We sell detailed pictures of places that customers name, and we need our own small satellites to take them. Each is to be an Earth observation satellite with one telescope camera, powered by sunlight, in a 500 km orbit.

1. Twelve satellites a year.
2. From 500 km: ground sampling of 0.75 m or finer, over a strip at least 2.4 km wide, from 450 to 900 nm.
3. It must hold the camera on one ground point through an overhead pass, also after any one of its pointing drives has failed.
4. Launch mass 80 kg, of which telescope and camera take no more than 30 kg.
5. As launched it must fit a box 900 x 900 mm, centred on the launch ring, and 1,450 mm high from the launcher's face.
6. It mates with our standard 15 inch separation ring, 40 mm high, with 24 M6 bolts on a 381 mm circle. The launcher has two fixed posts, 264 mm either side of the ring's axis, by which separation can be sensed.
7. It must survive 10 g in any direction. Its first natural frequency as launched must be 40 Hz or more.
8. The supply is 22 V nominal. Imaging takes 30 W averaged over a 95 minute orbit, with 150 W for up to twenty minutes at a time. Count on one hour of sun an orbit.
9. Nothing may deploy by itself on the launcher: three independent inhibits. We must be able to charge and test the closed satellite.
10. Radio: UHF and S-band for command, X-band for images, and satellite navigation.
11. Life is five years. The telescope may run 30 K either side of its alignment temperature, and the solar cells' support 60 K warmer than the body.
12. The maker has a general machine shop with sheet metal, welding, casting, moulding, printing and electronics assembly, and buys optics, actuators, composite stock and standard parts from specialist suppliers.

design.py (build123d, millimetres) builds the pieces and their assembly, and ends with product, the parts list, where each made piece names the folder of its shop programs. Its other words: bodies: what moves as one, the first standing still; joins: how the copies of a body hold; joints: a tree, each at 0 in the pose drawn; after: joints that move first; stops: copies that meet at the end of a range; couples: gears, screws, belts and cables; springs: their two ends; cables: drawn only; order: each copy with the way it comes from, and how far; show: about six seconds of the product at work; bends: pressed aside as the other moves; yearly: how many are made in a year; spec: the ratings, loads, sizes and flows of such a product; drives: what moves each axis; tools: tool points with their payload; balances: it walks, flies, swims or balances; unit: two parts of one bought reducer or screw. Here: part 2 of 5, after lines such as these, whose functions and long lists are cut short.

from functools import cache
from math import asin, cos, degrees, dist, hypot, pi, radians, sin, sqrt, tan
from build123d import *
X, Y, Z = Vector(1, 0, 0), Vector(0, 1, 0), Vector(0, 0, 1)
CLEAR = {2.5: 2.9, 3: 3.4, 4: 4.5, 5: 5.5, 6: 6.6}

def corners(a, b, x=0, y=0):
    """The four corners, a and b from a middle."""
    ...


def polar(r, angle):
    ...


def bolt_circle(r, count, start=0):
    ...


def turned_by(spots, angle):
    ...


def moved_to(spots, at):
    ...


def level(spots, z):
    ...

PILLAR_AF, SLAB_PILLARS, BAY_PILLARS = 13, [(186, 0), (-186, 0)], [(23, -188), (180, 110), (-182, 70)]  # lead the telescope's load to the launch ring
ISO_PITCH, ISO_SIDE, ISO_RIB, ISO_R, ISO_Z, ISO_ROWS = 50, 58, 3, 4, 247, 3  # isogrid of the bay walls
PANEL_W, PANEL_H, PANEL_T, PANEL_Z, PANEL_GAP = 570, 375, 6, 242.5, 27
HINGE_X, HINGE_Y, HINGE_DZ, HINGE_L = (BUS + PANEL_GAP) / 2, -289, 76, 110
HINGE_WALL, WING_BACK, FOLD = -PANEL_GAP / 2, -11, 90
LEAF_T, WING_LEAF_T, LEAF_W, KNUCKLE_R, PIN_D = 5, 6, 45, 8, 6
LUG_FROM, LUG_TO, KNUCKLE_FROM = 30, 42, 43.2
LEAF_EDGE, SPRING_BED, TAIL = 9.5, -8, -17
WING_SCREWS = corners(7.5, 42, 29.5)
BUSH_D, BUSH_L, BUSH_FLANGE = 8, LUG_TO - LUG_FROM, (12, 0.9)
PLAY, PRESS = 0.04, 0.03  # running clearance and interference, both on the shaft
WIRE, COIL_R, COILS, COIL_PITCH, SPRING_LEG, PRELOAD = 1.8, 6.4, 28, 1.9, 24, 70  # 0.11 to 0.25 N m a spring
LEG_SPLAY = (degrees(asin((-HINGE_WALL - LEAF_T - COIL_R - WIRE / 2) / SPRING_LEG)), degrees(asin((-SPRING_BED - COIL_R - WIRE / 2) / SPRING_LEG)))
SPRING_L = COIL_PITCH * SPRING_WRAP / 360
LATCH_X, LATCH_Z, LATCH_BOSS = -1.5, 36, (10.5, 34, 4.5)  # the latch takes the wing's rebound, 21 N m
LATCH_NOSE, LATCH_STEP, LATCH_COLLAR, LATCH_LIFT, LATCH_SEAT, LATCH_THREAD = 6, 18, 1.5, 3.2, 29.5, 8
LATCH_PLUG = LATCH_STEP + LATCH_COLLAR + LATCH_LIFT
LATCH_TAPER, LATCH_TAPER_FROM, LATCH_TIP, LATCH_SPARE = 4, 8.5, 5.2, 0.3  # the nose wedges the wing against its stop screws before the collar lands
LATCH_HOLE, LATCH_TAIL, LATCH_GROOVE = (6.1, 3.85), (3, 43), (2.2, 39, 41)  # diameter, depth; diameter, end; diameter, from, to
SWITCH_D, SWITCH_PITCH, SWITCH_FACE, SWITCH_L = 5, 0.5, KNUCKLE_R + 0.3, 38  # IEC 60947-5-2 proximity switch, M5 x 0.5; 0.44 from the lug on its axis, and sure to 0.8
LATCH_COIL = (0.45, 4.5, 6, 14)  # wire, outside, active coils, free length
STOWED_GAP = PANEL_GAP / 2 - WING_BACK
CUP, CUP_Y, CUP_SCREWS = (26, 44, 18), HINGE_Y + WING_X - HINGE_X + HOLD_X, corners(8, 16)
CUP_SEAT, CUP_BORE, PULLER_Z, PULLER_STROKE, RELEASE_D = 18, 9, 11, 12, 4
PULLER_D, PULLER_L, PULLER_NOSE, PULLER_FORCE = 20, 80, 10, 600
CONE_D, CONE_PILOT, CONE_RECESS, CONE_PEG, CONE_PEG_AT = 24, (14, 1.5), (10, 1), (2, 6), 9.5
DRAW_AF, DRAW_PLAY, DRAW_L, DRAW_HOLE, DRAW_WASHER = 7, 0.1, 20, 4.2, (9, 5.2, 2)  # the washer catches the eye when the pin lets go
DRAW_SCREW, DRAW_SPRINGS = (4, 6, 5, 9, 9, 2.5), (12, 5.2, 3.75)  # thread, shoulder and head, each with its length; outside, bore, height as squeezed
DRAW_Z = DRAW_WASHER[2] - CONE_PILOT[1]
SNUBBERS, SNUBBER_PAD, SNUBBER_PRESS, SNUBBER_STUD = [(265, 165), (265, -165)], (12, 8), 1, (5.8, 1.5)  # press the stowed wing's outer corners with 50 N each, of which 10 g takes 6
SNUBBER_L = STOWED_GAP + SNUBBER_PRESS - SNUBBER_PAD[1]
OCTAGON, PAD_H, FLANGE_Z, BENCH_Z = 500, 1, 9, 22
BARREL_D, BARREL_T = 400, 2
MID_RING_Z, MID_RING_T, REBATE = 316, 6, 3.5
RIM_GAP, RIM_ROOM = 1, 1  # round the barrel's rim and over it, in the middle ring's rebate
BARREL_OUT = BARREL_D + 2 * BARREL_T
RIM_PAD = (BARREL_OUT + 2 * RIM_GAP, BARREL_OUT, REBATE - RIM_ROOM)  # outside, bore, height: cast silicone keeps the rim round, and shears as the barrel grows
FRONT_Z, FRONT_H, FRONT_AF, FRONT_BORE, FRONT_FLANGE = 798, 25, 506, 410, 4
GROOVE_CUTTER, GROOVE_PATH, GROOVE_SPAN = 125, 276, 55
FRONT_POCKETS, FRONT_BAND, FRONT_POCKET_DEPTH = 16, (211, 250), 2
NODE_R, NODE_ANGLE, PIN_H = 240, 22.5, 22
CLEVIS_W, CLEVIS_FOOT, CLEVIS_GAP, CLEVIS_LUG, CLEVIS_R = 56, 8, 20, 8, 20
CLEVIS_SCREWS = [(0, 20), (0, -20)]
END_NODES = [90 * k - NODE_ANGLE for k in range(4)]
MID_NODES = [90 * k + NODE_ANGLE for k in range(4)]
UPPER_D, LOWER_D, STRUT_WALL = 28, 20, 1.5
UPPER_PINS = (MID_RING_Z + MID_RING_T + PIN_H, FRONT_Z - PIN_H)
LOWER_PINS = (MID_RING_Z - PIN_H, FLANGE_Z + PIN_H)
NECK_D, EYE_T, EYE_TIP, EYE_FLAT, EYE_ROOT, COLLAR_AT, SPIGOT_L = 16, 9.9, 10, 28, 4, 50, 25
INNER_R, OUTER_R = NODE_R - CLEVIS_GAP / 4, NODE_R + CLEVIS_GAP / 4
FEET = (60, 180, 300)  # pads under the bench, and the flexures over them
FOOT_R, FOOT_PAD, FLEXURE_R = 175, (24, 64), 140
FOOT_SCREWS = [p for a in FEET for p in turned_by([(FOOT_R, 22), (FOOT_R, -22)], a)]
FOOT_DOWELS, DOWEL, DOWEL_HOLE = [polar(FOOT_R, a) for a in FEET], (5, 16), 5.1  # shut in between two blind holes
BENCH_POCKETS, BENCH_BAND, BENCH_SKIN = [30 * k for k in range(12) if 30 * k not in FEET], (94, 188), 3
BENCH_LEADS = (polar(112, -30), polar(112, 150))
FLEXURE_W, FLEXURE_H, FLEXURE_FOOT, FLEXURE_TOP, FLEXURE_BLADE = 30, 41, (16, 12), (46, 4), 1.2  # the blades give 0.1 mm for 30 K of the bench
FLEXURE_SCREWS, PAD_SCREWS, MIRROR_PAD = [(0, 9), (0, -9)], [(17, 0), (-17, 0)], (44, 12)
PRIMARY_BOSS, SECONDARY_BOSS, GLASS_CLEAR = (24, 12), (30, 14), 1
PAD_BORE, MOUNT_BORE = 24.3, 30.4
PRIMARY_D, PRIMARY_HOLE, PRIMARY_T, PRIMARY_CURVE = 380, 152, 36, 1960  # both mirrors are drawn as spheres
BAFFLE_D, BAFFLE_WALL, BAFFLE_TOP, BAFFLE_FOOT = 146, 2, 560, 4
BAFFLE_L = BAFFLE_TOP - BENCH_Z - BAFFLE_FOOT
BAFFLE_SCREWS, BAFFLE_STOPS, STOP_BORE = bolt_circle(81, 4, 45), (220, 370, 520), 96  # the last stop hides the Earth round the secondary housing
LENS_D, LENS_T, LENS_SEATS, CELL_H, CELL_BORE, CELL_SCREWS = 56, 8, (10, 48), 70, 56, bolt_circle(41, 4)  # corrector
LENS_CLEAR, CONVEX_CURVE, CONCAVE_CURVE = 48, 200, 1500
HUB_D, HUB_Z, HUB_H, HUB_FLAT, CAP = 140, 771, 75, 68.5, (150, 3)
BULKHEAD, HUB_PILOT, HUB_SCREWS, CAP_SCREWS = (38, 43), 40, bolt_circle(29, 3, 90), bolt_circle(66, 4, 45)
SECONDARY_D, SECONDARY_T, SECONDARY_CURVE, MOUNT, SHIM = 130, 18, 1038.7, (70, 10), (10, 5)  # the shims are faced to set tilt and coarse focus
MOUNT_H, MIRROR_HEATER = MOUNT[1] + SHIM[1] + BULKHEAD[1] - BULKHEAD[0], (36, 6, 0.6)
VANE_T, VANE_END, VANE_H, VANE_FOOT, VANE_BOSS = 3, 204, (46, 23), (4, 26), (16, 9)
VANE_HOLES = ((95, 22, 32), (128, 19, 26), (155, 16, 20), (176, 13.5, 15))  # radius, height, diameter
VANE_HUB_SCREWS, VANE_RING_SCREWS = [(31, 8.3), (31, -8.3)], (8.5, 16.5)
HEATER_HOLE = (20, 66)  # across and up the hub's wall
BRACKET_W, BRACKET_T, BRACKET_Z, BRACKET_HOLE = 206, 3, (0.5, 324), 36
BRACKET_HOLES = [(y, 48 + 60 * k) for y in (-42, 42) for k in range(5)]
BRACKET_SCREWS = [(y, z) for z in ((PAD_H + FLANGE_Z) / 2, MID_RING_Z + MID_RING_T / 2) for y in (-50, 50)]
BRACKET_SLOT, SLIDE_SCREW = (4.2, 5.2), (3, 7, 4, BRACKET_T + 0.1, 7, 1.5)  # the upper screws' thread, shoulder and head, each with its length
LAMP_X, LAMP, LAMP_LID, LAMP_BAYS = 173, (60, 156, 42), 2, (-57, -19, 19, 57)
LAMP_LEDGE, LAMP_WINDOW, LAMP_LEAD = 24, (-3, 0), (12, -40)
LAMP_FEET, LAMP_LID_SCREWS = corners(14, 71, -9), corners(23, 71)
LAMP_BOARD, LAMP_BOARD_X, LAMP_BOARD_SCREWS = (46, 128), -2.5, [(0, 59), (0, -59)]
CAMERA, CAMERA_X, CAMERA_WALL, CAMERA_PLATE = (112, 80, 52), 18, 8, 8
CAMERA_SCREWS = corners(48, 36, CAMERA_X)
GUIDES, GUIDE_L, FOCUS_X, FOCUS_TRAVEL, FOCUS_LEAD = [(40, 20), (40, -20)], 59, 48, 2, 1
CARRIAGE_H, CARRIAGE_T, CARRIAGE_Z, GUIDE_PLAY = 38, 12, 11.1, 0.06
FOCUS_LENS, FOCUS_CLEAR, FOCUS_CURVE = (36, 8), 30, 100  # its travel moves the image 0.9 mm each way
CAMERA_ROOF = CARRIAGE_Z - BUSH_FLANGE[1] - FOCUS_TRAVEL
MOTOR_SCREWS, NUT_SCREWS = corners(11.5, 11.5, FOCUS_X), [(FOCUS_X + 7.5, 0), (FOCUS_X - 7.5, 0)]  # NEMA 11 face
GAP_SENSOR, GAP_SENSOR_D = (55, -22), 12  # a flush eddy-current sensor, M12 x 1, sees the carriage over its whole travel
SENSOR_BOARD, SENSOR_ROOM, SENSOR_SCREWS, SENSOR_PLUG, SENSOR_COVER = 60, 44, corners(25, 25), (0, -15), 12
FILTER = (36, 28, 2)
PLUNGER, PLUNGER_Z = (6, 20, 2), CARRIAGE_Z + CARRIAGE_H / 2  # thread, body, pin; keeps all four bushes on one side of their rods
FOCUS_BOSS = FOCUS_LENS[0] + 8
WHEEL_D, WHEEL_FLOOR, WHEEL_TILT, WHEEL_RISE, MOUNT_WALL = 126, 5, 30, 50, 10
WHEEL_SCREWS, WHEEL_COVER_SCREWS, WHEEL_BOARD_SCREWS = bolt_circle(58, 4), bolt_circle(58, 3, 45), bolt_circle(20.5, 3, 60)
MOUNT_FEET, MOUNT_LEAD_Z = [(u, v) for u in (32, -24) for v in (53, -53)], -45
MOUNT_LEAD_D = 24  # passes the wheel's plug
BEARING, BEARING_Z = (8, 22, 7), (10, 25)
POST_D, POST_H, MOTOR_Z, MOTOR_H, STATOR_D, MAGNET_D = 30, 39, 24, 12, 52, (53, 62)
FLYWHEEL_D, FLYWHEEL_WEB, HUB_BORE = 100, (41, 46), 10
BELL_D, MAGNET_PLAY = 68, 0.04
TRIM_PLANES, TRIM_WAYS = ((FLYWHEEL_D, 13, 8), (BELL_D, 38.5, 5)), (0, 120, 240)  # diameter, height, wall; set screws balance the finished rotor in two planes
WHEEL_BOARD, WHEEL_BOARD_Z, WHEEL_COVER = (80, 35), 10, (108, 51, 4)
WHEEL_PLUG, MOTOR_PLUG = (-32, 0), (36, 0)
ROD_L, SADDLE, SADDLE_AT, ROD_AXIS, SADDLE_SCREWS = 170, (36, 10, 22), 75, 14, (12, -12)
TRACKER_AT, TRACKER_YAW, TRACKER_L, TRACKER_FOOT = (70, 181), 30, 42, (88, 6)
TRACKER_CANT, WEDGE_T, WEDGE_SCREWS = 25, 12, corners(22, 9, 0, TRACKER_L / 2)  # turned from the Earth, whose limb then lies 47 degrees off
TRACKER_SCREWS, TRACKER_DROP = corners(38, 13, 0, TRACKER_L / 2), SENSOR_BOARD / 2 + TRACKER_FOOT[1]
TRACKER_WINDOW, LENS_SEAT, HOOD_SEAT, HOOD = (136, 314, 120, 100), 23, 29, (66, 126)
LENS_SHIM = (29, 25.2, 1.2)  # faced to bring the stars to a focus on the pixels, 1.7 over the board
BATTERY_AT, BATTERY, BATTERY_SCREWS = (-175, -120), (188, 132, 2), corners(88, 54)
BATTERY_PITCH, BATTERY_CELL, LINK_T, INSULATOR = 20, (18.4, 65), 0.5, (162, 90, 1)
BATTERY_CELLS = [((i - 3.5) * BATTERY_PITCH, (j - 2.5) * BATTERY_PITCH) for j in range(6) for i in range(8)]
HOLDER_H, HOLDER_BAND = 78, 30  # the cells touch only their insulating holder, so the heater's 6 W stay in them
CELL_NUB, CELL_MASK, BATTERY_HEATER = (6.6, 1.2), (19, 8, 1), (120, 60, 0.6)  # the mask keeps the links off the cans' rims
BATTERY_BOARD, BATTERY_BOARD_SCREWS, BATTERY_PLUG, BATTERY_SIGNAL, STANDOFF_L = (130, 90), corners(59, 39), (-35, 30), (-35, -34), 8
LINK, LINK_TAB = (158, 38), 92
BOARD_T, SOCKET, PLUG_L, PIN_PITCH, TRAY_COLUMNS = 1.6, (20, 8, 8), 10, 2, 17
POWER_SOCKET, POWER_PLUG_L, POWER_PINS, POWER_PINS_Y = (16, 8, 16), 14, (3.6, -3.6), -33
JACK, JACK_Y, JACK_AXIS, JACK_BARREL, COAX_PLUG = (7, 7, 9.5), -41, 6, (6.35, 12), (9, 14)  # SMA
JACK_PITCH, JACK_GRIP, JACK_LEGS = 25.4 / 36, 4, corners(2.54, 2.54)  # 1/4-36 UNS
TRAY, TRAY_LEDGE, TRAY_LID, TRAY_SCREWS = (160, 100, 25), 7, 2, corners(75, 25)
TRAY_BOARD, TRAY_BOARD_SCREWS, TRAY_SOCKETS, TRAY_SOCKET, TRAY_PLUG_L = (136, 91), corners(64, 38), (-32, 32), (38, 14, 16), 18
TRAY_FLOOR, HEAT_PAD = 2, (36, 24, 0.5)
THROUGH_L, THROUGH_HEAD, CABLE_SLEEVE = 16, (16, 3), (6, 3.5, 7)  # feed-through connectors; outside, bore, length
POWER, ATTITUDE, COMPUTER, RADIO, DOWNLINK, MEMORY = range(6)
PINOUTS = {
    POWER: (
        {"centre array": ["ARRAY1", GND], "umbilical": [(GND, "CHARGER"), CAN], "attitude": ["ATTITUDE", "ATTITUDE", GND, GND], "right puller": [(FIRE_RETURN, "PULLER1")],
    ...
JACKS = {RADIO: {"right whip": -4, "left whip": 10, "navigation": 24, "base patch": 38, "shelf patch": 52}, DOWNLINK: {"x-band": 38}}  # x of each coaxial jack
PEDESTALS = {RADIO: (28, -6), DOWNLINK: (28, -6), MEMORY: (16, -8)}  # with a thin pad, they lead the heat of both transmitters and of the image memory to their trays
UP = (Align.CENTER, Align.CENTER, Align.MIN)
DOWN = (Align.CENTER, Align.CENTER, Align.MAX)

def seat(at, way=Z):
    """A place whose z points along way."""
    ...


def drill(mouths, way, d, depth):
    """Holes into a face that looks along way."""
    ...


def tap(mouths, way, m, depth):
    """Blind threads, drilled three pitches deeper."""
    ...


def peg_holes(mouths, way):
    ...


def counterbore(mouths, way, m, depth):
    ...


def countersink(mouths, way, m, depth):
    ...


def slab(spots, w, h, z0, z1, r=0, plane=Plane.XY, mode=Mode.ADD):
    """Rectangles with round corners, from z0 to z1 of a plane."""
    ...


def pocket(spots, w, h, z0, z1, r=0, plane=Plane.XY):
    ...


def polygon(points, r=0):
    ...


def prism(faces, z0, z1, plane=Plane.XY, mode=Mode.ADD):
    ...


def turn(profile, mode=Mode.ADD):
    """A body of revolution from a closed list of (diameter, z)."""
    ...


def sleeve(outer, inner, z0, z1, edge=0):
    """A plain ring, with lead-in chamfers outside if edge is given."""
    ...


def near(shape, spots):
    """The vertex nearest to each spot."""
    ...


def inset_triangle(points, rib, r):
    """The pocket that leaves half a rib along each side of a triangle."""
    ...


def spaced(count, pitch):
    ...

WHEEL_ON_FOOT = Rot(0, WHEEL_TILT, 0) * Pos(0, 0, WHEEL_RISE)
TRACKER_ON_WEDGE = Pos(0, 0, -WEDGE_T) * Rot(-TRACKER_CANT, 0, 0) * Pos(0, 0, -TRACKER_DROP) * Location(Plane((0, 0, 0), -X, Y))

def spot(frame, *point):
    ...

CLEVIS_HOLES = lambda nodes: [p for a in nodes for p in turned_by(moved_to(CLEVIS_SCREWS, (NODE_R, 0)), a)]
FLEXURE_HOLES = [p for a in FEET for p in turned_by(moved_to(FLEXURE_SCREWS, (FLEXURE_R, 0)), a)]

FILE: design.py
@cache
def make_wing_leaf():
    """The latch hole leans, so that its loaded side lies along the pin's taper."""
    back, lip = WING_BACK + WING_LEAF_T, PANEL_GAP / 2 - 0.5
    flank = Vector(LATCH_X + (LATCH_NOSE - PLAY) / 2, LATCH_TAPER_FROM, LATCH_Z)
    with BuildPart() as part:
        slab([((LEAF_EDGE + LEAF_W) / 2, (WING_BACK + back) / 2)], LEAF_W - LEAF_EDGE, WING_LEAF_T, -HINGE_L / 2, HINGE_L / 2)
        pocket([(LEAF_W / 2, SPRING_BED / 2)], LEAF_W, -SPRING_BED, -LUG_FROM, LUG_FROM)
        with BuildSketch(Plane.XY.offset(LUG_FROM), Plane.XY.offset(-LUG_TO)) as lug:
            Polygon((0, TAIL), (lip, TAIL), (lip, back), (0, back), align=None)
            Circle(KNUCKLE_R)
            fillet(near(lug, [(0, -KNUCKLE_R), (KNUCKLE_R, back)]), 3.2)
        extrude(amount=BUSH_L)
        drill([(0, 0, LUG_TO)], Z, BUSH_D, 2 * LUG_TO)
        drill([flank - Vector(polar(LATCH_HOLE[0] / 2, -LATCH_TAPER))], Vector(polar(1, 90 - LATCH_TAPER)), *LATCH_HOLE)
        drill([(x, back, z) for x, z in WING_SCREWS], Y, 4, WING_LEAF_T)
    return part.part


@cache
def make_bush():
    d, (flange, t) = BUSH_D + PRESS, BUSH_FLANGE
    with BuildPart() as part:
        turn([(PIN_D, -BUSH_L), (d - 0.6, -BUSH_L), (d, 0.6 - BUSH_L), (d, 0), (flange, 0), (flange, t), (PIN_D + 0.6, t), (PIN_D, t - 0.3)])
    return part.part


@cache
def make_hinge_pin():
    """Grooved at both ends for DIN 6799 clips."""
    d, groove, end = PIN_D - PLAY, HINGE_L / 2 + 0.1, HINGE_L / 2 + 3
    half = [(d, groove), (4, groove), (4, groove + 0.75), (d, groove + 0.75), (d, end - 0.5), (d - 1, end), (0, end)]
    with BuildPart() as part:
        turn([(dia, -z) for dia, z in reversed(half)] + half)
    return part.part


@cache
def make_spring_arbor():
    with BuildPart() as part:
        sleeve(10, PIN_D + 0.2, 0.3 - LUG_FROM, LUG_FROM - 0.3)
    return part.part


# Each leg of the torsion spring: where it leaves the coil, and the way it points
SPRING_LEGS = [
    (Vector(*polar(COIL_R, 180 + LEG_SPLAY[0]), -SPRING_L / 2), Vector(*polar(1, 90 + LEG_SPLAY[0]))),
    (Vector(*polar(COIL_R, 270 - LEG_SPLAY[1]), SPRING_L / 2), Vector(*polar(1, -LEG_SPLAY[1]))),
]


@cache
def make_hinge_spring():
    with BuildPart() as part:
        sleeve(2 * COIL_R + WIRE, 2 * COIL_R - WIRE, -(SPRING_L + WIRE) / 2, (SPRING_L + WIRE) / 2)
        with Locations(*[seat(root, way) for root, way in SPRING_LEGS]):
            Cylinder(WIRE / 2 - 0.01, SPRING_LEG, align=UP)
    return part.part


LATCH_POINT = (LATCH_NOSE - PLAY - 2 * (LATCH_TAPER_FROM - LATCH_TIP - 0.3) * tan(radians(LATCH_TAPER)), LATCH_TIP + 0.3)


@cache
def make_latch_pin():
    """Its z is the distance from the hinge's axis; a hook in the tail's groove pulls it to stow the wing."""
    nose, collar = LATCH_NOSE - PLAY, LATCH_STEP + LATCH_COLLAR
    (tail, end), (neck, z0, z1) = LATCH_TAIL, LATCH_GROOVE
    front = [(0, LATCH_TIP), (LATCH_POINT[0] - 0.6, LATCH_TIP), LATCH_POINT, (nose, LATCH_TAPER_FROM), (nose, LATCH_STEP), (LATCH_NOSE + 0.6, LATCH_STEP), (LATCH_NOSE + 0.6, collar)]
    with BuildPart() as part:
        turn(front + [(tail, collar), (tail, z0), (neck, z0), (neck, z1), (tail, z1), (tail, end - 0.3), (tail - 0.6, end), (0, end)])
    return part.part


@cache
def make_latch_spring():
    wire, outer = LATCH_COIL[:2]
    with BuildPart() as part:
        sleeve(outer, outer - 2 * wire, 0, LATCH_SEAT - LATCH_STEP - LATCH_COLLAR)
    return part.part


LATCH_TOP = LATCH_BOSS[1] + 3


def hexagon_plug():
    m, head = LATCH_THREAD, LATCH_BOSS[1]
    turn([(0, LATCH_PLUG), (m - 1.4, LATCH_PLUG), (m, LATCH_PLUG + 0.7), (m, head - 2), (m - 1.8, head - 2), (m - 1.8, head), (0, head)])
    hexagon(10, head, LATCH_TOP)


@cache
def make_latch_plug():
    with BuildPart() as part:
        hexagon_plug()
        drill([(0, 0, LATCH_PLUG)], -Z, LATCH_COIL[1] + 0.3, LATCH_SEAT - LATCH_PLUG)
        drill([(0, 0, LATCH_TOP)], Z, LATCH_TAIL[0] + 0.2, LATCH_TOP - LATCH_SEAT)
    return part.part


@cache
def make_switch_holder():
    with BuildPart() as part:
        hexagon_plug()
        drill([(0, 0, LATCH_TOP)], Z, SWITCH_D, LATCH_TOP - LATCH_PLUG)
    return part.part


@cache
def make_wing_switch():
    """Sees the lug until the wing is open, and conducts only over the latch hole: a dead switch or a broken lead reads as stowed."""
    with BuildPart() as part:
        sleeve(SWITCH_D, 0, SWITCH_FACE, SWITCH_FACE + SWITCH_L, 0.3)
    return part.part


@cache
def make_holddown_cup():
    w, h, t = CUP
    with BuildPart() as part:
        slab([(0, 0)], w, h, 0, t, 4)
        turn([(0, 0), (CUP_BORE, 0), (CUP_BORE, t - (CUP_SEAT - CUP_BORE) / 2), (CUP_SEAT, t), (0, t)], Mode.SUBTRACT)
        counterbore(level(CUP_SCREWS, t), Z, 4, t)
        tap([(0, -h / 2, PULLER_Z)], -Y, 8, PULLER_NOSE + 0.5)
        drill([(0, -h / 2, PULLER_Z)], -Y, RELEASE_D + 0.1, h)
    return part.part


CONE_FLANGE = STOWED_GAP - CUP[2] - 0.5


def cone_profile():
    (pilot, deep), (recess, floor), bore = CONE_PILOT, CONE_RECESS, DRAW_AF + DRAW_PLAY
    outside = [(pilot - 0.6, 0.1 - deep), (pilot, 0.4 - deep), (pilot, 0), (CONE_D, 0), (CONE_D, CONE_FLANGE), (CUP_SEAT + 1, CONE_FLANGE), (CUP_SEAT - 7, CONE_FLANGE + 4)]
    return outside + [(bore, CONE_FLANGE + 4), (bore, floor), (recess, floor), (recess, 0.1 - deep)]


@cache
def make_holddown_cone():
    """Bonded into the wing's back; only its 45 degree face touches the cup."""
    with BuildPart() as part:
        turn(cone_profile())
        hexagon(DRAW_AF + DRAW_PLAY, CONE_RECESS[1], CONE_FLANGE + 4, Mode.SUBTRACT)
        drill([(CONE_PEG_AT, 0, 0)], -Z, CONE_PEG[0], CONE_PEG[1] / 2 + 0.5)
    return part.part


@cache
def make_draw_eye():
    """Slides in the cone; the far side of its cross hole bears on the release pin."""
    tip = DRAW_Z + DRAW_L
    with BuildPart() as part:
        hexagon(DRAW_AF, DRAW_Z, tip)
        turn([(DRAW_AF - 1, tip), (DRAW_AF + 3, tip - 2), (DRAW_AF + 3, tip)], Mode.SUBTRACT)
        tap([(0, 0, DRAW_Z)], -Z, DRAW_SCREW[0], DRAW_SCREW[1] + 1.2)
        drill([(0, DRAW_AF / 2, STOWED_GAP - PULLER_Z - (DRAW_HOLE - RELEASE_D) / 2)], Y, DRAW_HOLE, DRAW_AF)
    return part.part


@cache
def make_snubber_post():
    stud, relief = SNUBBER_STUD
    with BuildPart() as part:
        turn([(0, -stud), (3.2, -stud), (4, 0.4 - stud), (4, -relief), (3, -relief), (3, 0), (0, 0)])
        hexagon(PILLAR_AF, 0, SNUBBER_L)
    return part.part


@cache
def make_pin_puller():
    with BuildPart() as part:
        turn([(0, -PULLER_L), (PULLER_D, -PULLER_L), (PULLER_D, 0), (8, 0), (8, PULLER_NOSE), (RELEASE_D + 0.05, PULLER_NOSE), (RELEASE_D + 0.05, -2 * PULLER_STROKE), (0, -2 * PULLER_STROKE)])
    return part.part


@cache
def make_release_pin():
    with BuildPart() as part:
        sleeve(RELEASE_D, 0, -2 * PULLER_STROKE, CUP[1] / 2 - CUP_BORE / 2 - 0.3, 0.4)
    return part.part


# ---- Telescope structure
def octagon(z0, z1):
    with BuildSketch(Plane.XY.offset(z0)) as outline:
        RegularPolygon(OCTAGON / 2, 8, major_radius=False, rotation=NODE_ANGLE)
    extrude(outline.sketch, amount=z1 - z0)


@cache
def make_bench():
    (r0, r1), slope = BENCH_BAND, tan(radians(15))
    sector = [(r0, 2 - r0 * slope), (r1, 2 - r1 * slope), (r1, r1 * slope - 2), (r0, r0 * slope - 2)]
    with BuildPart() as part:
        octagon(PAD_H, FLANGE_Z)
        sleeve(BARREL_D - 0.4, 0, FLANGE_Z, BENCH_Z)
        for a in FEET:
            slab([(FOOT_R, 0)], *FOOT_PAD, 0, PAD_H, 4, Plane.XY.rotated((0, 0, a)))
        prism([polygon(turned_by(sector, a), 10) for a in BENCH_POCKETS], PAD_H + BENCH_SKIN, BENCH_Z, mode=Mode.SUBTRACT)
        drill([(0, 0, BENCH_Z)], Z, CELL_BORE, BENCH_Z)
        drill(level(BENCH_LEADS, BENCH_Z), Z, 12, BENCH_Z)
        counterbore(level(CLEVIS_HOLES(END_NODES), PAD_H), -Z, 5, FLANGE_Z)  # from below, so that the bonded truss lifts off the mirror once the rim pad is cut
        peg_holes([(*polar(FLEXURE_R, a), BENCH_Z) for a in FEET], Z)
        tap(level(BAFFLE_SCREWS + CELL_SCREWS, BENCH_Z), Z, 4, 10)
        tap(level(CAMERA_SCREWS, PAD_H), -Z, 4, 12)
        tap(level(FOOT_SCREWS, 0), -Z, 6, 12)
        drill(level(FOOT_DOWELS, 0), -Z, DOWEL_HOLE, DOWEL[1] / 2 + 0.5)
        counterbore(level(FLEXURE_HOLES, PAD_H), -Z, 4, BENCH_Z)
        tap([(OCTAGON / 2, y, z) for y, z in BRACKET_SCREWS[:2]], X, 3, 9)
    return part.part


@cache
def make_barrel():
    with BuildPart() as part:
        sleeve(BARREL_OUT, BARREL_D, 0, MID_RING_Z + REBATE - RIM_ROOM - FLANGE_Z)
    return part.part


@cache
def make_middle_ring():
    """A shelf in its bore carries the lamp; a rebate underneath takes the barrel's rim and the pad round it."""
    r, edge, half = BARREL_D / 2 - 1, LAMP_X - LAMP[0] / 2, LAMP[1] / 2 + 2
    on_shelf = lambda spots: level(moved_to(spots, (LAMP_X, 0)), MID_RING_T)
    with BuildPart() as part:
        octagon(0, MID_RING_T)
        with BuildSketch() as bore:
            Circle(r)
            with Locations((edge + r / 2, 0)):
                Rectangle(r, 2 * half, mode=Mode.SUBTRACT)
            fillet(near(bore, [(r, half), (r, -half)]), 6)
        extrude(amount=MID_RING_T, mode=Mode.SUBTRACT)
        drill([(0, 0, 0)], -Z, RIM_PAD[0], REBATE)
        drill(level(CLEVIS_HOLES(MID_NODES), 0), -Z, CLEAR[5], MID_RING_T)
        for spots, d in ((LAMP_FEET, CLEAR[3]), ([LAMP_WINDOW], 34), ([LAMP_LEAD], CABLE_SLEEVE[0])):
            drill(on_shelf(spots), Z, d, MID_RING_T)
        tap([(OCTAGON / 2, y, z - MID_RING_Z) for y, z in BRACKET_SCREWS[2:]], X, 3, 9)
    return part.part


@cache
def make_front_ring():
    """A channel that opens outward, solid over the four nodes, with a lattice of pockets on top."""
    step, starts = 5, [a + (90 - GROOVE_SPAN) / 2 for a in END_NODES]
    lattice = [[polar(FRONT_BAND[j % 2], a + 2.5 + step * j) for j in (k, k + 1, k + 2)] for a in END_NODES for k in range(FRONT_POCKETS)]
    with BuildPart() as part:
        with BuildSketch():
            RegularPolygon(FRONT_AF / 2, 12, major_radius=False, rotation=15)
            with BuildSketch(mode=Mode.SUBTRACT):
                Circle(FRONT_BORE / 2)
                Rectangle(2 * VANE_END, 2 * VANE_END, mode=Mode.INTERSECT)
        extrude(amount=FRONT_H)
        with BuildSketch(Plane.XY.offset(FRONT_FLANGE)):
            for start in starts:
                SlotArc(Edge.make_circle(GROOVE_PATH, start_angle=start, end_angle=start + GROOVE_SPAN), GROOVE_CUTTER)
        extrude(amount=FRONT_H - 2 * FRONT_FLANGE, mode=Mode.SUBTRACT)
        prism([inset_triangle(t, ISO_RIB, 3.2) for t in lattice], FRONT_H - FRONT_POCKET_DEPTH, FRONT_H, mode=Mode.SUBTRACT)
        tap(level(CLEVIS_HOLES(END_NODES), 0), -Z, 5, 14)
        for way in (X, Y, -X, -Y):
            drill([way * VANE_END + Z * z for z in VANE_RING_SCREWS], -way, CLEAR[3], 12)
    return part.part


@cache
def make_clevis():
    """Stands on z = 0 with its pin along x, the screw's head outward."""
    half = CLEVIS_GAP / 2 + CLEVIS_LUG
    with BuildPart() as part:
        with BuildSketch(Plane.YZ):
            Rectangle(CLEVIS_W, CLEVIS_FOOT, align=(Align.CENTER, Align.MIN))
            reach = dist((CLEVIS_W / 2, CLEVIS_FOOT), (0, PIN_H))
            angle = 90 - degrees(asin(CLEVIS_R / reach) + asin((PIN_H - CLEVIS_FOOT) / reach))
            y, z = polar(CLEVIS_R, angle)
            Polygon((-CLEVIS_W / 2, CLEVIS_FOOT), (CLEVIS_W / 2, CLEVIS_FOOT), (y, PIN_H + z), (-y, PIN_H + z), align=None)
            with Locations((0, PIN_H)):
                Circle(CLEVIS_R)
        extrude(amount=half, both=True)
        pocket([(0, 0)], CLEVIS_GAP, CLEVIS_W, CLEVIS_FOOT, PIN_H + CLEVIS_R)
        drill([(half, 0, PIN_H)], X, 6.1, CLEVIS_LUG)
        drill([(-half, 0, PIN_H)], -X, 6, CLEVIS_LUG)
        drill(level(CLEVIS_SCREWS, 0), -Z, CLEAR[5], CLEVIS_FOOT)
    return part.part


def pin_to_pin(pins, r):
    return dist((r, 0, pins[0]), (*polar(r, 2 * NODE_ANGLE), pins[1]))


def eye_lean(pins):
    """The angle by which a strut leans inward from the plane of its clevis."""
    return degrees(asin(NODE_R * (1 - cos(radians(2 * NODE_ANGLE))) / pin_to_pin(pins, NODE_R)))


def strut_end_profile(d):
    spigot, end = d - 2 * STRUT_WALL - 0.3, COLLAR_AT + SPIGOT_L
    outside = [(NECK_D - 6, -EYE_TIP), (NECK_D, 3 - EYE_TIP), (NECK_D, COLLAR_AT - 12), (d, COLLAR_AT - 3), (d, COLLAR_AT), (spigot, COLLAR_AT), (spigot, end - 1), (spigot - 2, end)]
    return [(0, -EYE_TIP), *outside, (d - 8, end), (d - 8, COLLAR_AT), (0, COLLAR_AT)]


def strut_end(d, pins):
    eye = Plane.XZ.rotated((0, eye_lean(pins), 0))
    turn(strut_end_profile(d))
    pocket([(s * (EYE_T / 2 + 10), 0) for s in (1, -1)], 20, 2 * EYE_FLAT, -NECK_D, NECK_D, EYE_ROOT, eye)
    drill([eye.x_dir * EYE_T], eye.x_dir, 6.1, 2 * EYE_T)


@cache
def make_upper_strut_end():
    with BuildPart() as part:
        strut_end(UPPER_D, UPPER_PINS)
    return part.part


@cache
def make_lower_strut_end():
    with BuildPart() as part:
        strut_end(LOWER_D, LOWER_PINS)
    return part.part


def strut_tube(d, pins, r):
    with BuildPart() as part:
        sleeve(d, d - 2 * STRUT_WALL, COLLAR_AT + 0.2, pin_to_pin(pins, r) - COLLAR_AT - 0.2)
        drill([(-d / 2, 0, COLLAR_AT + SPIGOT_L + 10)], -X, 2, 2 * STRUT_WALL)  # vent
    return part.part


@cache
def make_upper_inner_strut():
    return strut_tube(UPPER_D, UPPER_PINS, INNER_R)


@cache
def make_upper_outer_strut():
    return strut_tube(UPPER_D, UPPER_PINS, OUTER_R)


@cache
def make_lower_inner_strut():
    return strut_tube(LOWER_D, LOWER_PINS, INNER_R)


@cache
def make_lower_outer_strut():
    return strut_tube(LOWER_D, LOWER_PINS, OUTER_R)


@cache
def make_vane():
    """x is the distance from the telescope's axis, y the height over the front ring's underside."""
    (foot, wide), (boss, thick), (inner_h, outer_h) = VANE_FOOT, VANE_BOSS, VANE_H
    blade = [(HUB_FLAT, 0), (VANE_END, 0), (VANE_END, outer_h), (VANE_END - boss, outer_h), (HUB_FLAT + foot, inner_h), (HUB_FLAT, inner_h)]
    with BuildPart() as part:
        prism([polygon(blade)], -VANE_T / 2, VANE_T / 2)
        slab([(HUB_FLAT + foot / 2, inner_h / 2)], foot, inner_h, -wide / 2, wide / 2)
        slab([(VANE_END - boss / 2, outer_h / 2)], boss, outer_h, -thick / 2, thick / 2)
        prism([polygon([(VANE_END - 1, 0), (VANE_END, 0), (VANE_END, 1)])], -thick / 2, thick / 2, mode=Mode.SUBTRACT)
        pocket([(VANE_END, outer_h / 2)], PLAY, outer_h, -thick / 2, thick / 2)
        for x, y, d in VANE_HOLES:
            drill([(x, y, VANE_T / 2)], Z, d, VANE_T)
        drill([(HUB_FLAT, y, z) for y, z in VANE_HUB_SCREWS], -X, CLEAR[4], foot)
        tap([(VANE_END, y, 0) for y in VANE_RING_SCREWS], X, 3, 8)
    return part.part


HUB_PROFILE = [(HUB_D - 6, 0), (HUB_D, 0), (HUB_D, HUB_H), (HUB_D - 16, HUB_H), (HUB_D - 16, BULKHEAD[1]), (HUB_PILOT, BULKHEAD[1]), (HUB_PILOT, BULKHEAD[0]), (HUB_D - 6, BULKHEAD[0])]


@cache
def make_secondary_housing():
    foot = FRONT_Z - HUB_Z
    with BuildPart() as part:
        turn(HUB_PROFILE)
        for way in (X, Y, -X, -Y):
            pocket([(HUB_FLAT + 2, 0)], 4, 40, foot, HUB_H, plane=Plane((0, 0, 0), way, Z))
            drill([way * HUB_FLAT + Z.cross(way) * s + Z * (foot + y) for y, s in VANE_HUB_SCREWS], way, 4, 9)
        drill([(-HUB_D / 2, *HEATER_HOLE)], -X, CABLE_SLEEVE[0], 14)
        drill(level(HUB_SCREWS, BULKHEAD[1]), Z, CLEAR[4], BULKHEAD[1] - BULKHEAD[0])
        tap(level(CAP_SCREWS, HUB_H), Z, 3, 7)
    return part.part


CAP_PROFILE = [(0, -1.5), (HUB_D - 17.2, -1.5), (HUB_D - 16.2, -1), (HUB_D - 16.2, 0), (CAP[0], 0), (CAP[0], CAP[1]), (0, CAP[1])]


@cache
def make_secondary_cap():
    with BuildPart() as part:
        turn(CAP_PROFILE)
        countersink(level(CAP_SCREWS, CAP[1]), Z, 3, CAP[1])
    return part.part


@cache
def make_secondary_mount():
    """Its pilot centres the mirror in the housing; the bore for the mirror's boss is vented."""
    (d, t), pilot, floor = MOUNT, HUB_PILOT - PLAY, SECONDARY_BOSS[1] + 1
    outside = [(d - 1, 0), (d, 0.5), (d, t - 0.5), (d - 1, t), (pilot, t), (pilot, MOUNT_H - 0.5), (pilot - 1, MOUNT_H)]
    with BuildPart() as part:
        turn(outside + [(MIRROR_HEATER[1], MOUNT_H), (MIRROR_HEATER[1], floor), (MOUNT_BORE, floor), (MOUNT_BORE, 0.5), (MOUNT_BORE + 1, 0)])
        drill(level(HUB_SCREWS, 0), -Z, 4, t)
    return part.part


@cache
def make_secondary_shim():
    with BuildPart() as part:
        sleeve(SHIM[0], CLEAR[4], 0, SHIM[1])
    return part.part

@cache
def make_flexure():
    (foot, foot_h), (top, top_h) = FLEXURE_FOOT, FLEXURE_TOP
    with BuildPart() as part:
        with BuildSketch(Plane.XZ) as side:
            for w, z0, z1 in ((foot, 0, foot_h), (FLEXURE_BLADE, foot_h, FLEXURE_H - top_h), (top, FLEXURE_H - top_h, FLEXURE_H)):
                with Locations((0, (z0 + z1) / 2)):
                    Rectangle(w, z1 - z0)
            fillet([v for v in side.vertices() if abs(v.X) < FLEXURE_BLADE], 4.2)
        extrude(amount=FLEXURE_W / 2, both=True)
        tap(level(FLEXURE_SCREWS, 0), -Z, 4, 9.5)
        peg_holes([(0, 0, 0)], -Z)
        countersink(level(PAD_SCREWS, FLEXURE_H - top_h), -Z, 4, top_h)
    return part.part


@cache
def make_mirror_pad():
    with BuildPart() as part:
        sleeve(MIRROR_PAD[0], PAD_BORE, 0, MIRROR_PAD[1], 0.5)
        drill(level(PAD_SCREWS, 0), -Z, 4, MIRROR_PAD[1])
    return part.part


@cache
def make_baffle():
    with BuildPart() as part:
        sleeve(BAFFLE_D, BAFFLE_D - 2 * BAFFLE_WALL, 0, BAFFLE_L)
    return part.part


@cache
def make_baffle_flange():
    d = BAFFLE_D - 2 * BAFFLE_WALL - 0.3
    with BuildPart() as part:
        turn([(d - 6, 0), (172, 0), (172, BAFFLE_FOOT), (d, BAFFLE_FOOT), (d, 23), (d - 2, 24), (d - 6, 24)])
        drill(level(BAFFLE_SCREWS, 0), -Z, CLEAR[4], BAFFLE_FOOT)
    return part.part


@cache
def make_baffle_stop():
    with BuildPart() as part:
        sleeve(BAFFLE_D - 2 * BAFFLE_WALL - 0.3, STOP_BORE, 0, 2)
    return part.part


@cache
def make_corrector_cell():
    """Two lenses against a shoulder, under a ring with a thread M58 x 1."""
    top, pilot = LENS_SEATS[1] + LENS_T, CELL_BORE - 0.05
    outside = [(pilot - 1, -3), (pilot, -2.5), (pilot, 0), (94, 0), (94, 5), (64, 5), (64, CELL_H)]
    inside = [(58, CELL_H), (58, top + 3), (57, top + 3), (57, top - 1), (LENS_D + 0.2, top - 1), (LENS_D + 0.2, LENS_SEATS[0]), (50, LENS_SEATS[0]), (50, -3)]
    with BuildPart() as part:
        turn(outside + inside)
        drill(level(CELL_SCREWS, 0), -Z, CLEAR[4], 5)
    return part.part


@cache
def make_lens_spacer():
    with BuildPart() as part:
        sleeve(LENS_D, 51, 0, LENS_SEATS[1] - LENS_SEATS[0] - LENS_T)
    return part.part


def threaded_ring(m, nose, bore, nose_l, length):
    """A retaining ring with a plain nose, and two holes for a pin spanner."""
    turn([(bore, 0), (nose, 0), (nose, nose_l), (m - 1, nose_l), (m, nose_l + 0.5), (m, length), (bore, length)])
    drill(level(bolt_circle((m - 1 + bore) / 4, 2), length), Z, 1.5, 2)


@cache
def make_lens_ring():
    with BuildPart() as part:
        threaded_ring(58, 55, 50, 5, 12)
    return part.part


@cache
def make_bracket():
    """x across, y the height over the deck, z outward."""
    with BuildPart() as part:
        slab([(0, sum(BRACKET_Z) / 2)], BRACKET_W, BRACKET_Z[1] - BRACKET_Z[0], 0, BRACKET_T)
        drill(level(BRACKET_HOLES, BRACKET_T), Z, BRACKET_HOLE, BRACKET_T)
        countersink(level(BRACKET_SCREWS[:2], BRACKET_T), Z, 3, BRACKET_T)
        with BuildSketch():
            with Locations(*BRACKET_SCREWS[2:]):
                SlotOverall(*BRACKET_SLOT[::-1], rotation=90)
        extrude(amount=BRACKET_T, mode=Mode.SUBTRACT)
    return part.part


@cache
def make_shoulder_screw(m, thread_l, shoulder, length, head, head_h):
    """Its shoulder seats on z = 0."""
    top = length + head_h
    with BuildPart() as part:
        turn([(0, -thread_l), (0.8 * m, -thread_l), (m, 0.1 * m - thread_l), (m, 0), (shoulder, 0), (shoulder, length), (head, length), (head, top), (0, top)])
        hexagon(m - 1, length, top, Mode.SUBTRACT)
    return part.part


@cache
def make_lamp_case():
    w, length, h = LAMP
    with BuildPart() as part:
        slab([(0, 0)], w, length, 0, h)
        pocket([(LAMP_BOARD_X, 0)], LAMP_BOARD[0] + 3, LAMP_BOARD[1] + 3, LAMP_LEDGE, h, 6)
        pocket([(LAMP_BOARD_X, 0)], LAMP_BOARD[0] + 3, LAMP_BOARD[1] - 20, 3, h, 6)
        pocket([(y, h / 2) for y in LAMP_BAYS], 33, h - 6, w / 2 - 4, w / 2, 3.2, Plane.YZ)
        pocket([(0, h / 2)], w - 8, h - 8, length / 2 - 3, length / 2, 3.2, Plane.XZ)
        drill([(0, -length / 2, LAMP_LEDGE + 6)], -Y, 8, 14)
        drill([(*LAMP_WINDOW, 0)], -Z, 30, 3)
        drill([(*LAMP_LEAD, 0)], -Z, 6, 3)
        tap(level(LAMP_FEET, 0), -Z, 3, 8)
        tap(level(LAMP_LID_SCREWS, h), Z, 3, 8)
        tap(level(moved_to(LAMP_BOARD_SCREWS, (LAMP_BOARD_X, 0)), LAMP_LEDGE), Z, 3, 8)
    return part.part


@cache
def make_lamp_lid():
    with BuildPart() as part:
        slab([(0, 0)], *LAMP[:2], 0, LAMP_LID)
        drill(level(LAMP_LID_SCREWS, 0), -Z, CLEAR[3], LAMP_LID)
    return part.part


# ---- Optics, bought to size
def sag(curve, r):
    return curve - sqrt(curve**2 - r**2)


@cache
def make_primary_mirror():
    r0, r1 = PRIMARY_HOLE / 2, PRIMARY_D / 2
    face = [(r, PRIMARY_T + sag(PRIMARY_CURVE, r)) for r in (r1, (r0 + r1) / 2, r0)]
    with BuildPart() as part:
        with BuildSketch(Plane.XZ):
            with BuildLine():
                Polyline(face[2], (r0, 0), (r1, 0), face[0])
                ThreePointArc(*face)
            make_face()
        revolve(axis=Axis.Z)
        drill(level(bolt_circle(105, 12, 15), 0), -Z, 44, 30)
        drill([(*polar(161, a), 0) for a in range(0, 360, 20) if a not in FEET], -Z, 48, 34)
        with Locations(*[polar(FLEXURE_R, a) for a in FEET]):
            Cylinder(PRIMARY_BOSS[0] / 2, PRIMARY_BOSS[1], align=DOWN)
    return part.part


def optic(d, t, clear, bulge):
    """A disc that is flat on top and curved below, inside a flat land."""
    with BuildPart() as part:
        with BuildSketch(Plane.XZ):
            with BuildLine():
                Polyline((0, -bulge), (0, t), (d / 2, t), (d / 2, 0), (clear / 2, 0))
                TangentArc((0, -bulge), (clear / 2, 0), tangent=(1, 0))
            make_face()
        revolve(axis=Axis.Z)
    return part.part


@cache
def make_secondary_mirror():
    disc = optic(SECONDARY_D, SECONDARY_T, SECONDARY_D - 2, sag(SECONDARY_CURVE, SECONDARY_D / 2 - 1))
    with BuildPart() as part:
        add(disc)
        sleeve(SECONDARY_BOSS[0], 0, SECONDARY_T, SECONDARY_T + SECONDARY_BOSS[1])
    return part.part


@cache
def make_convex_lens():
    return optic(LENS_D, LENS_T, LENS_CLEAR, sag(CONVEX_CURVE, LENS_CLEAR / 2))


@cache
def make_concave_lens():
    return optic(LENS_D, LENS_T, LENS_CLEAR, -sag(CONCAVE_CURVE, LENS_CLEAR / 2))


@cache
def make_focus_lens():
    return optic(*FOCUS_LENS, FOCUS_CLEAR, -sag(FOCUS_CURVE, FOCUS_CLEAR / 2))


@cache
def make_disc(d, t):
    with BuildPart() as part:
        Cylinder(d / 2, t, align=UP)
    return part.part


@cache
def make_block(w, h, t, r=0):
    with BuildPart() as part:
        slab([(0, 0)], w, h, 0, t, r)
    return part.part


@cache
def make_lock_nut(m, across, t, top):
    with BuildPart() as part:
        hexagon(across, 0, t)
        turn([(0, t), (0.94 * across, t), (0.8 * across, top), (0, top)])
        drill([(0, 0, top)], Z, m, top)
    return part.part


def make_ring(outer, inner, t):
    with BuildPart() as part:
        sleeve(outer, inner, 0, t)
    return part.part


# ---- Camera and focus drive
@cache
def make_camera_housing():
    w, h, t = CAMERA
    with BuildPart() as part:
        slab([(CAMERA_X, 0)], w, h, 0, t, 4)
        pocket([(CAMERA_X, 0)], w - 2 * CAMERA_WALL, h - 2 * CAMERA_WALL, CAMERA_ROOF, t, 8.5)
        for spots, d, depth in (([(0, 0)], 50, CAMERA_ROOF), (GUIDES, PIN_D, CAMERA_ROOF), (CAMERA_SCREWS, CLEAR[4], t)):
            drill(level(spots, 0), -Z, d, depth)
        drill([(0, -h / 2, PLUNGER_Z)], -Y, PLUNGER[0], CAMERA_WALL)
    return part.part


@cache
def make_spring_plunger():
    m, body, pin = PLUNGER
    with BuildPart() as part:
        turn([(0, 0), (1.5, 0), (2.7, 0.6), (2.7, pin), (m - 1, pin), (m, pin + 0.5), (m, pin + body), (0, pin + body)])
        hexagon(2, body, pin + body, Mode.SUBTRACT)
    return part.part


@cache
def make_guide_rod():
    with BuildPart() as part:
        turn([(0, 0), (5, 0), (PIN_D + PRESS, 0.8), (PIN_D + PRESS, 7.5), (PIN_D - GUIDE_PLAY, 7.5), (PIN_D - GUIDE_PLAY, GUIDE_L - 0.5), (5, GUIDE_L), (0, GUIDE_L)])
    return part.part


@cache
def make_focus_carriage():
    plate, (lens_d, lens_t) = CARRIAGE_H - CARRIAGE_T, FOCUS_LENS
    with BuildPart() as part:
        slab([(18, 0)], 90, 58, plate, CARRIAGE_H, 8)
        with Locations(*GUIDES):
            Cylinder(8, plate, align=UP)
        Cylinder(FOCUS_BOSS / 2, plate, align=UP)
        drill([(0, 0, 0)], -Z, lens_d + 0.2, lens_t)
        for spots, d, depth in ((GUIDES, BUSH_D, CARRIAGE_H), ([(0, 0)], FOCUS_CLEAR + 1, CARRIAGE_H), ([(FOCUS_X, 0)], 21, 4), ([(FOCUS_X, 0)], 10.2, CARRIAGE_T), (NUT_SCREWS, CLEAR[2.5], CARRIAGE_T)):
            drill(level(spots, CARRIAGE_H), Z, d, depth)
    return part.part


@cache
def make_detector_plate():
    t = CAMERA_PLATE
    with BuildPart() as part:
        slab([(CAMERA_X, 0)], *CAMERA[:2], 0, t, 4)
        pocket([(0, 0)], SENSOR_ROOM, SENSOR_ROOM, t - 4, t, 4.2)
        pocket([(0, 0)], FILTER[0] + 3, FILTER[1] + 3, 0, FILTER[2], 3.2)
        pocket([(0, 0)], FILTER[0] - 8, FILTER[1] - 8, 0, t, 4.2)
        for spots, d in ((CAMERA_SCREWS, CLEAR[4]), (GUIDES, PIN_D), (SENSOR_SCREWS, 3), ([(FOCUS_X, 0)], 22.1), ([GAP_SENSOR], GAP_SENSOR_D)):
            drill(level(spots, 0), -Z, d, t)
        counterbore(level(MOTOR_SCREWS, 0), -Z, 2.5, t)
    return part.part


@cache
def make_sensor_cover():
    with BuildPart() as part:
        slab([(0, 0)], SENSOR_BOARD, SENSOR_BOARD, 0, SENSOR_COVER, 3)
        pocket([(0, 0)], SENSOR_ROOM, SENSOR_ROOM, 0, SENSOR_COVER - 2, 4.2)
        pocket([SENSOR_PLUG], SOCKET[0] + 4, SOCKET[1] + 3, 0, SENSOR_COVER, 3.2)
        drill(level(SENSOR_SCREWS, 0), -Z, CLEAR[3], SENSOR_COVER)
    return part.part


@cache
def make_focus_motor():
    with BuildPart() as part:
        slab([(0, 0)], 28, 28, 0, 32, 2)
        sleeve(22, 0, -2, 0)
        drill([(0, 0, -2)], -Z, 5.05, 22)
        drill(level(moved_to(MOTOR_SCREWS, (-FOCUS_X, 0)), 0), -Z, 2.5, 4)
    return part.part


@cache
def make_focus_nut():
    with BuildPart() as part:
        turn([(5.05, -12), (10, -12), (10, -4), (20, -4), (20, 0), (5.05, 0)])
        drill(level(moved_to(NUT_SCREWS, (-FOCUS_X, 0)), 0), Z, 2.5, 4)
    return part.part


# ---- Reaction wheel
def wheel_base_profile():
    seat_top = BEARING_Z[1] + BEARING[2]
    outside = [(WHEEL_D, 0), (WHEEL_D, WHEEL_FLOOR), (48, WHEEL_FLOOR), (48, WHEEL_BOARD_Z), (34, WHEEL_BOARD_Z), (34, MOTOR_Z), (POST_D - 0.06, MOTOR_Z), (POST_D - 0.06, POST_H - 0.5), (POST_D - 1, POST_H)]
    return outside + [(24, POST_H), (24, seat_top + 2.5), (23, seat_top + 2.5), (23, seat_top), (BEARING[1], seat_top - 0.5), (BEARING[1], BEARING_Z[0]), (19, BEARING_Z[0]), (19, 0)]


@cache
def make_wheel_base():
    with BuildPart() as part:
        turn(wheel_base_profile())
        pocket([WHEEL_PLUG], SOCKET[1] + 3, SOCKET[0] + 4, 0, WHEEL_FLOOR, 3.2)
        drill(level(WHEEL_SCREWS, 0), -Z, CLEAR[4], WHEEL_FLOOR)
        drill(level(WHEEL_COVER_SCREWS, 0), -Z, 3, WHEEL_FLOOR)
        drill(level(WHEEL_BOARD_SCREWS, 0), -Z, 2.5, WHEEL_BOARD_Z)
    return part.part


@cache
def make_flywheel():
    """A bell whose skirt is the motor's back-iron, with the rim hanging round the driver board."""
    (web, top), skirt, ring_top = FLYWHEEL_WEB, MAGNET_D[1] + MAGNET_PLAY, MOTOR_Z + MOTOR_H
    outside = [(FLYWHEEL_D - 1, 8), (FLYWHEEL_D, 8.5), (FLYWHEEL_D, MOTOR_Z + 2), (BELL_D, MOTOR_Z + 2), (BELL_D, top - 2), (20, top - 2), (20, top)]
    inside = [(HUB_BORE, top), (HUB_BORE, web + 0.5), (HUB_BORE + 1, web), (58, web), (58, ring_top), (skirt, ring_top), (skirt, MOTOR_Z - 1), (skirt + 1, MOTOR_Z - 1.5), (84, MOTOR_Z - 1.5), (84, 8)]
    with BuildPart() as part:
        turn(outside + inside)
        for d, z, wall in TRIM_PLANES:
            for a in TRIM_WAYS:
                drill([(*polar(d / 2, a), z)], Vector(polar(1, a)), 3, wall + 0.5)
    return part.part


SHAFT_SEATS = ((BEARING[0] + 0.006, BEARING_Z[0] + 1, BEARING_Z[1] + BEARING[2]), (HUB_BORE + PRESS, *FLYWHEEL_WEB))  # bearings (k5), flywheel


def wheel_shaft_profile(stock=0):
    (d, start, shoulder), (pressed, web, top) = ((seat_d + stock, z0, z1) for seat_d, z0, z1 in SHAFT_SEATS)
    stud = [(0, 1.5), (5, 1.5), (6, 2), (6, start - 2), (4.6, start - 2), (4.6, start)]
    return stud + [(d - 1, start), (d, start + 0.5), (d, shoulder), (12, shoulder), (12, web), (pressed, web), (pressed, top - 0.8), (pressed - 0.5, top), (0, top)]


@cache
def make_wheel_shaft():
    with BuildPart() as part:
        turn(wheel_shaft_profile())
    return part.part


SPACER_L = BEARING_Z[1] - BEARING_Z[0] - BEARING[2]


@cache
def make_inner_spacer():
    with BuildPart() as part:
        sleeve(11.5, BEARING[0] + 0.1, 0, SPACER_L)
    return part.part


@cache
def make_outer_spacer():
    with BuildPart() as part:
        sleeve(BEARING[1] - 0.1, 19, 0, SPACER_L, 0.3)
    return part.part


@cache
def make_bearing_ring():
    """Its narrow bore is the labyrinth over the upper bearing."""
    with BuildPart() as part:
        threaded_ring(24, 21.5, 17, 3, POST_H - BEARING_Z[1] - BEARING[2])
    return part.part


@cache
def make_wheel_cover():
    d, top, flange = WHEEL_COVER
    h = top - WHEEL_FLOOR
    with BuildPart() as part:
        turn([(d - 4, 0), (WHEEL_D, 0), (WHEEL_D, flange), (d, flange), (d, h - 1), (d - 2, h), (2, h), (2, h - 2), (d - 4, h - 2)])
        drill(level(WHEEL_SCREWS, 0), -Z, CLEAR[4], flange)
        drill(level(WHEEL_COVER_SCREWS, 0), -Z, CLEAR[3], flange)
    return part.part


MOUNT_FOOT = Plane(WHEEL_ON_FOOT.inverse())


@cache
def make_wheel_mount():
    """A tube cut on the slant: the wheel sits on z = 0."""
    with BuildPart() as part:
        sleeve(WHEEL_D, WHEEL_D - 2 * MOUNT_WALL, -2 * WHEEL_RISE, 0)
        split(bisect_by=MOUNT_FOOT, keep=Keep.TOP)
        tap(level(WHEEL_SCREWS, 0), Z, 4, 9.5)
        tap([MOUNT_FOOT.from_local_coords(p) for p in MOUNT_FEET], -MOUNT_FOOT.z_dir, 4, 8)
        drill([(-WHEEL_D / 2, 0, MOUNT_LEAD_Z)], -X, MOUNT_LEAD_D, MOUNT_WALL + 3)
    return part.part


# ---- Torque rods and star trackers
@cache
def make_rod_core():
    half = [(12, SADDLE_AT - SADDLE[1] / 2), (7.9, SADDLE_AT - SADDLE[1] / 2), (7.9, ROD_L / 2 - 0.5), (6.9, ROD_L / 2), (0, ROD_L / 2)]
    with BuildPart() as part:
        turn([(d, -z) for d, z in reversed(half)] + half)
    return part.part


@cache
def make_rod_saddle():
    w, t, h = SADDLE
    with BuildPart() as part:
        slab([(0, 0)], w, t, 0, h)
        drill([(0, t / 2, ROD_AXIS)], Y, 8, t)
        drill([(x, 0, h) for x in SADDLE_SCREWS], Z, CLEAR[4], h)
    return part.part


@cache
def make_tracker_body():
    """z along the line of sight; threads M25 x 0.75 for the lens and M35 x 1.5 for the hood."""
    half, (foot, foot_t) = SENSOR_BOARD / 2, TRACKER_FOOT
    with BuildPart() as part:
        with BuildSketch() as end:
            Rectangle(SENSOR_BOARD, SENSOR_BOARD)
            with Locations((0, half + foot_t / 2)):
                Rectangle(foot, foot_t)
            fillet(near(end, [(half, half), (-half, half)]), 4.2)
        extrude(amount=TRACKER_L)
        pocket([(0, 0)], SENSOR_ROOM, SENSOR_ROOM, 0, 14, 4.2)
        for d, floor in ((25, 0), (33.5, LENS_SEAT), (35, HOOD_SEAT - 1.5)):
            drill([(0, 0, TRACKER_L)], Z, d, TRACKER_L - floor)
        tap(level(SENSOR_SCREWS, 0), -Z, 3, 8)
        drill([(x, half + foot_t, z) for x, z in TRACKER_SCREWS], Y, CLEAR[4], foot_t)
    return part.part


WEDGE_FACE = Vector(0, *polar(1, -90 - TRACKER_CANT))


@cache
def make_tracker_wedge():
    """Hangs under the top deck, which is z = 0."""
    with BuildPart() as part:
        with BuildSketch(Plane.YZ):
            Polygon((0, 0), (0, -WEDGE_T), (TRACKER_L, -WEDGE_T - TRACKER_L * tan(radians(TRACKER_CANT))), (TRACKER_L, 0), align=None)
        extrude(amount=TRACKER_FOOT[0] / 2, both=True)
        tap(level(WEDGE_SCREWS, 0), Z, 4, 12)
        tap([spot(TRACKER_ON_WEDGE, x, TRACKER_DROP, z) for x, z in TRACKER_SCREWS], WEDGE_FACE, 4, 9)
    return part.part


@cache
def make_lens_shim():
    return make_ring(*LENS_SHIM)


@cache
def make_tracker_hood():
    """Stepped inside, to trap stray light."""
    (d, top), face = HOOD, TRACKER_L
    outside = [(33, HOOD_SEAT), (35, HOOD_SEAT + 1), (35, face - 2.5), (32.8, face - 2.5), (32.8, face), (44, face), (44, face + 4), (d, top - 15), (d, top)]
    steps = [p for k in range(5) for p in ((d - 6 - 5 * k, top - 15 * k), (d - 6 - 5 * k, top - 15 * (k + 1)))]
    with BuildPart() as part:
        turn(outside + steps + [(30, top - 75), (30, HOOD_SEAT)])
    return part.part


@cache
def make_tracker_lens():
    """Its flange is z = 0."""
    with BuildPart() as part:
        turn([(0, -7), (25, -7), (25, 0), (29, 0), (29, 30), (25, 30), (22, 27), (0, 28)])
    return part.part


# ---- Battery and trays
@cache
def make_cell_holder():
    w, h, _ = BATTERY
    with BuildPart() as part:
        slab([(0, 0)], w, h, (HOLDER_H - HOLDER_BAND) / 2, (HOLDER_H + HOLDER_BAND) / 2, 3)
        slab(corners(w / 2 - 6, h / 2 - 10), 12, 20, 0, HOLDER_H, 3)
        drill(level(BATTERY_CELLS, HOLDER_H), Z, BATTERY_CELL[0] + 0.3, HOLDER_H)
        drill(level(BATTERY_SCREWS, HOLDER_H), Z, CLEAR[5], HOLDER_H)
    return part.part


def battery_plate():
    slab([(0, 0)], *BATTERY[:2], 0, BATTERY[2], 3)
    drill(level(BATTERY_SCREWS, 0), -Z, CLEAR[5], BATTERY[2])


@cache
def make_battery_floor():
    with BuildPart() as part:
        battery_plate()
    return part.part


@cache
def make_battery_lid():
    with BuildPart() as part:
        battery_plate()
        drill(level(BATTERY_BOARD_SCREWS, 0), -Z, 4.2, BATTERY[2])
    return part.part


@cache
def make_cell_insulator():
    """A cross between the holder's posts, which covers every tab."""
    with BuildPart() as part:
        slab([(0, 0)], INSULATOR[0], BATTERY[1], 0, INSULATOR[2], 3)
        slab([(0, 0)], BATTERY[0], INSULATOR[1], 0, INSULATOR[2], 3)
    return part.part


@cache
def make_cell_mask():
    """Lies on the plus ends of one row."""
    w, hole, t = CELL_MASK
    with BuildPart() as part:
        slab([(0, 0)], 8 * BATTERY_PITCH, w, 0, t, 3)
        drill([(x, 0, t) for x in spaced(8, BATTERY_PITCH)], Z, hole, t)
    return part.part


@cache
def make_cell_link():
    """Joins two rows of eight; the tab takes a sense wire."""
    with BuildPart() as part:
        slab([(0, 0)], *LINK, 0, LINK_T, 3)
        slab([(LINK_TAB / 2, 0)], LINK_TAB, 6, 0, LINK_T)
    return part.part


@cache
def make_cell_terminal():
    with BuildPart() as part:
        slab([(0, 0)], LINK[0], LINK[1] - BATTERY_PITCH, 0, LINK_T, 3)
        slab([(0, 11)], 16, 22, 0, LINK_T)
    return part.part


def tray_body(tray):
    """The next tray is its lid; the connectors face -y."""
    w, h, t = TRAY
    notches = [(x, TRAY_SOCKET[0] + 0.6) for x in TRAY_SOCKETS[:len(PINOUTS[tray])]] + [(x, COAX_PLUG[0] + 1) for x in JACKS.get(tray, {}).values()]
    with BuildPart() as part:
        slab([(0, 0)], w, h, 0, t, 4)
        pocket([(0, 0)], TRAY_BOARD[0] + 4, TRAY_BOARD[1] + 4, TRAY_LEDGE, t, 6.5)
        pocket([(0, 0)], TRAY_BOARD[0] - 18, TRAY_BOARD[1] + 4, TRAY_FLOOR, t, 6.5)
        for x, width in notches + [(0, POWER_SOCKET[0] + 0.6)] * (tray == POWER):
            pocket([(x, -h / 2)], width, 8, TRAY_LEDGE + 1, t)
        if tray in PEDESTALS:
            slab([PEDESTALS[tray]], *HEAT_PAD[:2], TRAY_FLOOR, TRAY_LEDGE - HEAT_PAD[2], 2)
        drill(level(TRAY_SCREWS, t), Z, CLEAR[5], t)
        drill(level(TRAY_BOARD_SCREWS, 0), -Z, 3, TRAY_LEDGE)
    return part.part


@cache
def make_tray():
    return tray_body(COMPUTER)


@cache
def make_power_tray():
    return tray_body(POWER)


@cache
def make_radio_tray():
    return tray_body(RADIO)


@cache
def make_downlink_tray():
    return tray_body(DOWNLINK)


@cache
def make_memory_tray():
    return tray_body(MEMORY)


@cache
def make_tray_lid():
    with BuildPart() as part:
        slab([(0, 0)], *TRAY[:2], 0, TRAY_LID, 4)
        drill(level(TRAY_SCREWS, 0), -Z, CLEAR[5], TRAY_LID)
    return part.part


# ---- Circuit boards, bare
@cache
def board_blank(size, screws, r=5):
    with BuildPart() as part:
        slab([(0, 0)], *size, 0, BOARD_T, r)
        drill(level(screws, 0), -Z, 3.2, BOARD_T)
    return part.part


def make_tray_board():
    return board_blank(TRAY_BOARD, tuple(TRAY_BOARD_SCREWS))


make_attitude_board = make_computer_board = make_memory_board = make_tray_board


def jack_board(tray):
    blank, jacks = make_tray_board(), [(x, JACK_Y) for x in JACKS[tray].values()]
    with BuildPart() as part:
        add(blank)
        drill(level(jacks, 0), -Z, 1.5, BOARD_T)
        drill(level([p for at in jacks for p in moved_to(JACK_LEGS, at)], 0), -Z, 1.7, BOARD_T)
    return part.part


@cache
def make_radio_board():
    return jack_board(RADIO)


@cache
def make_downlink_board():
    return jack_board(DOWNLINK)
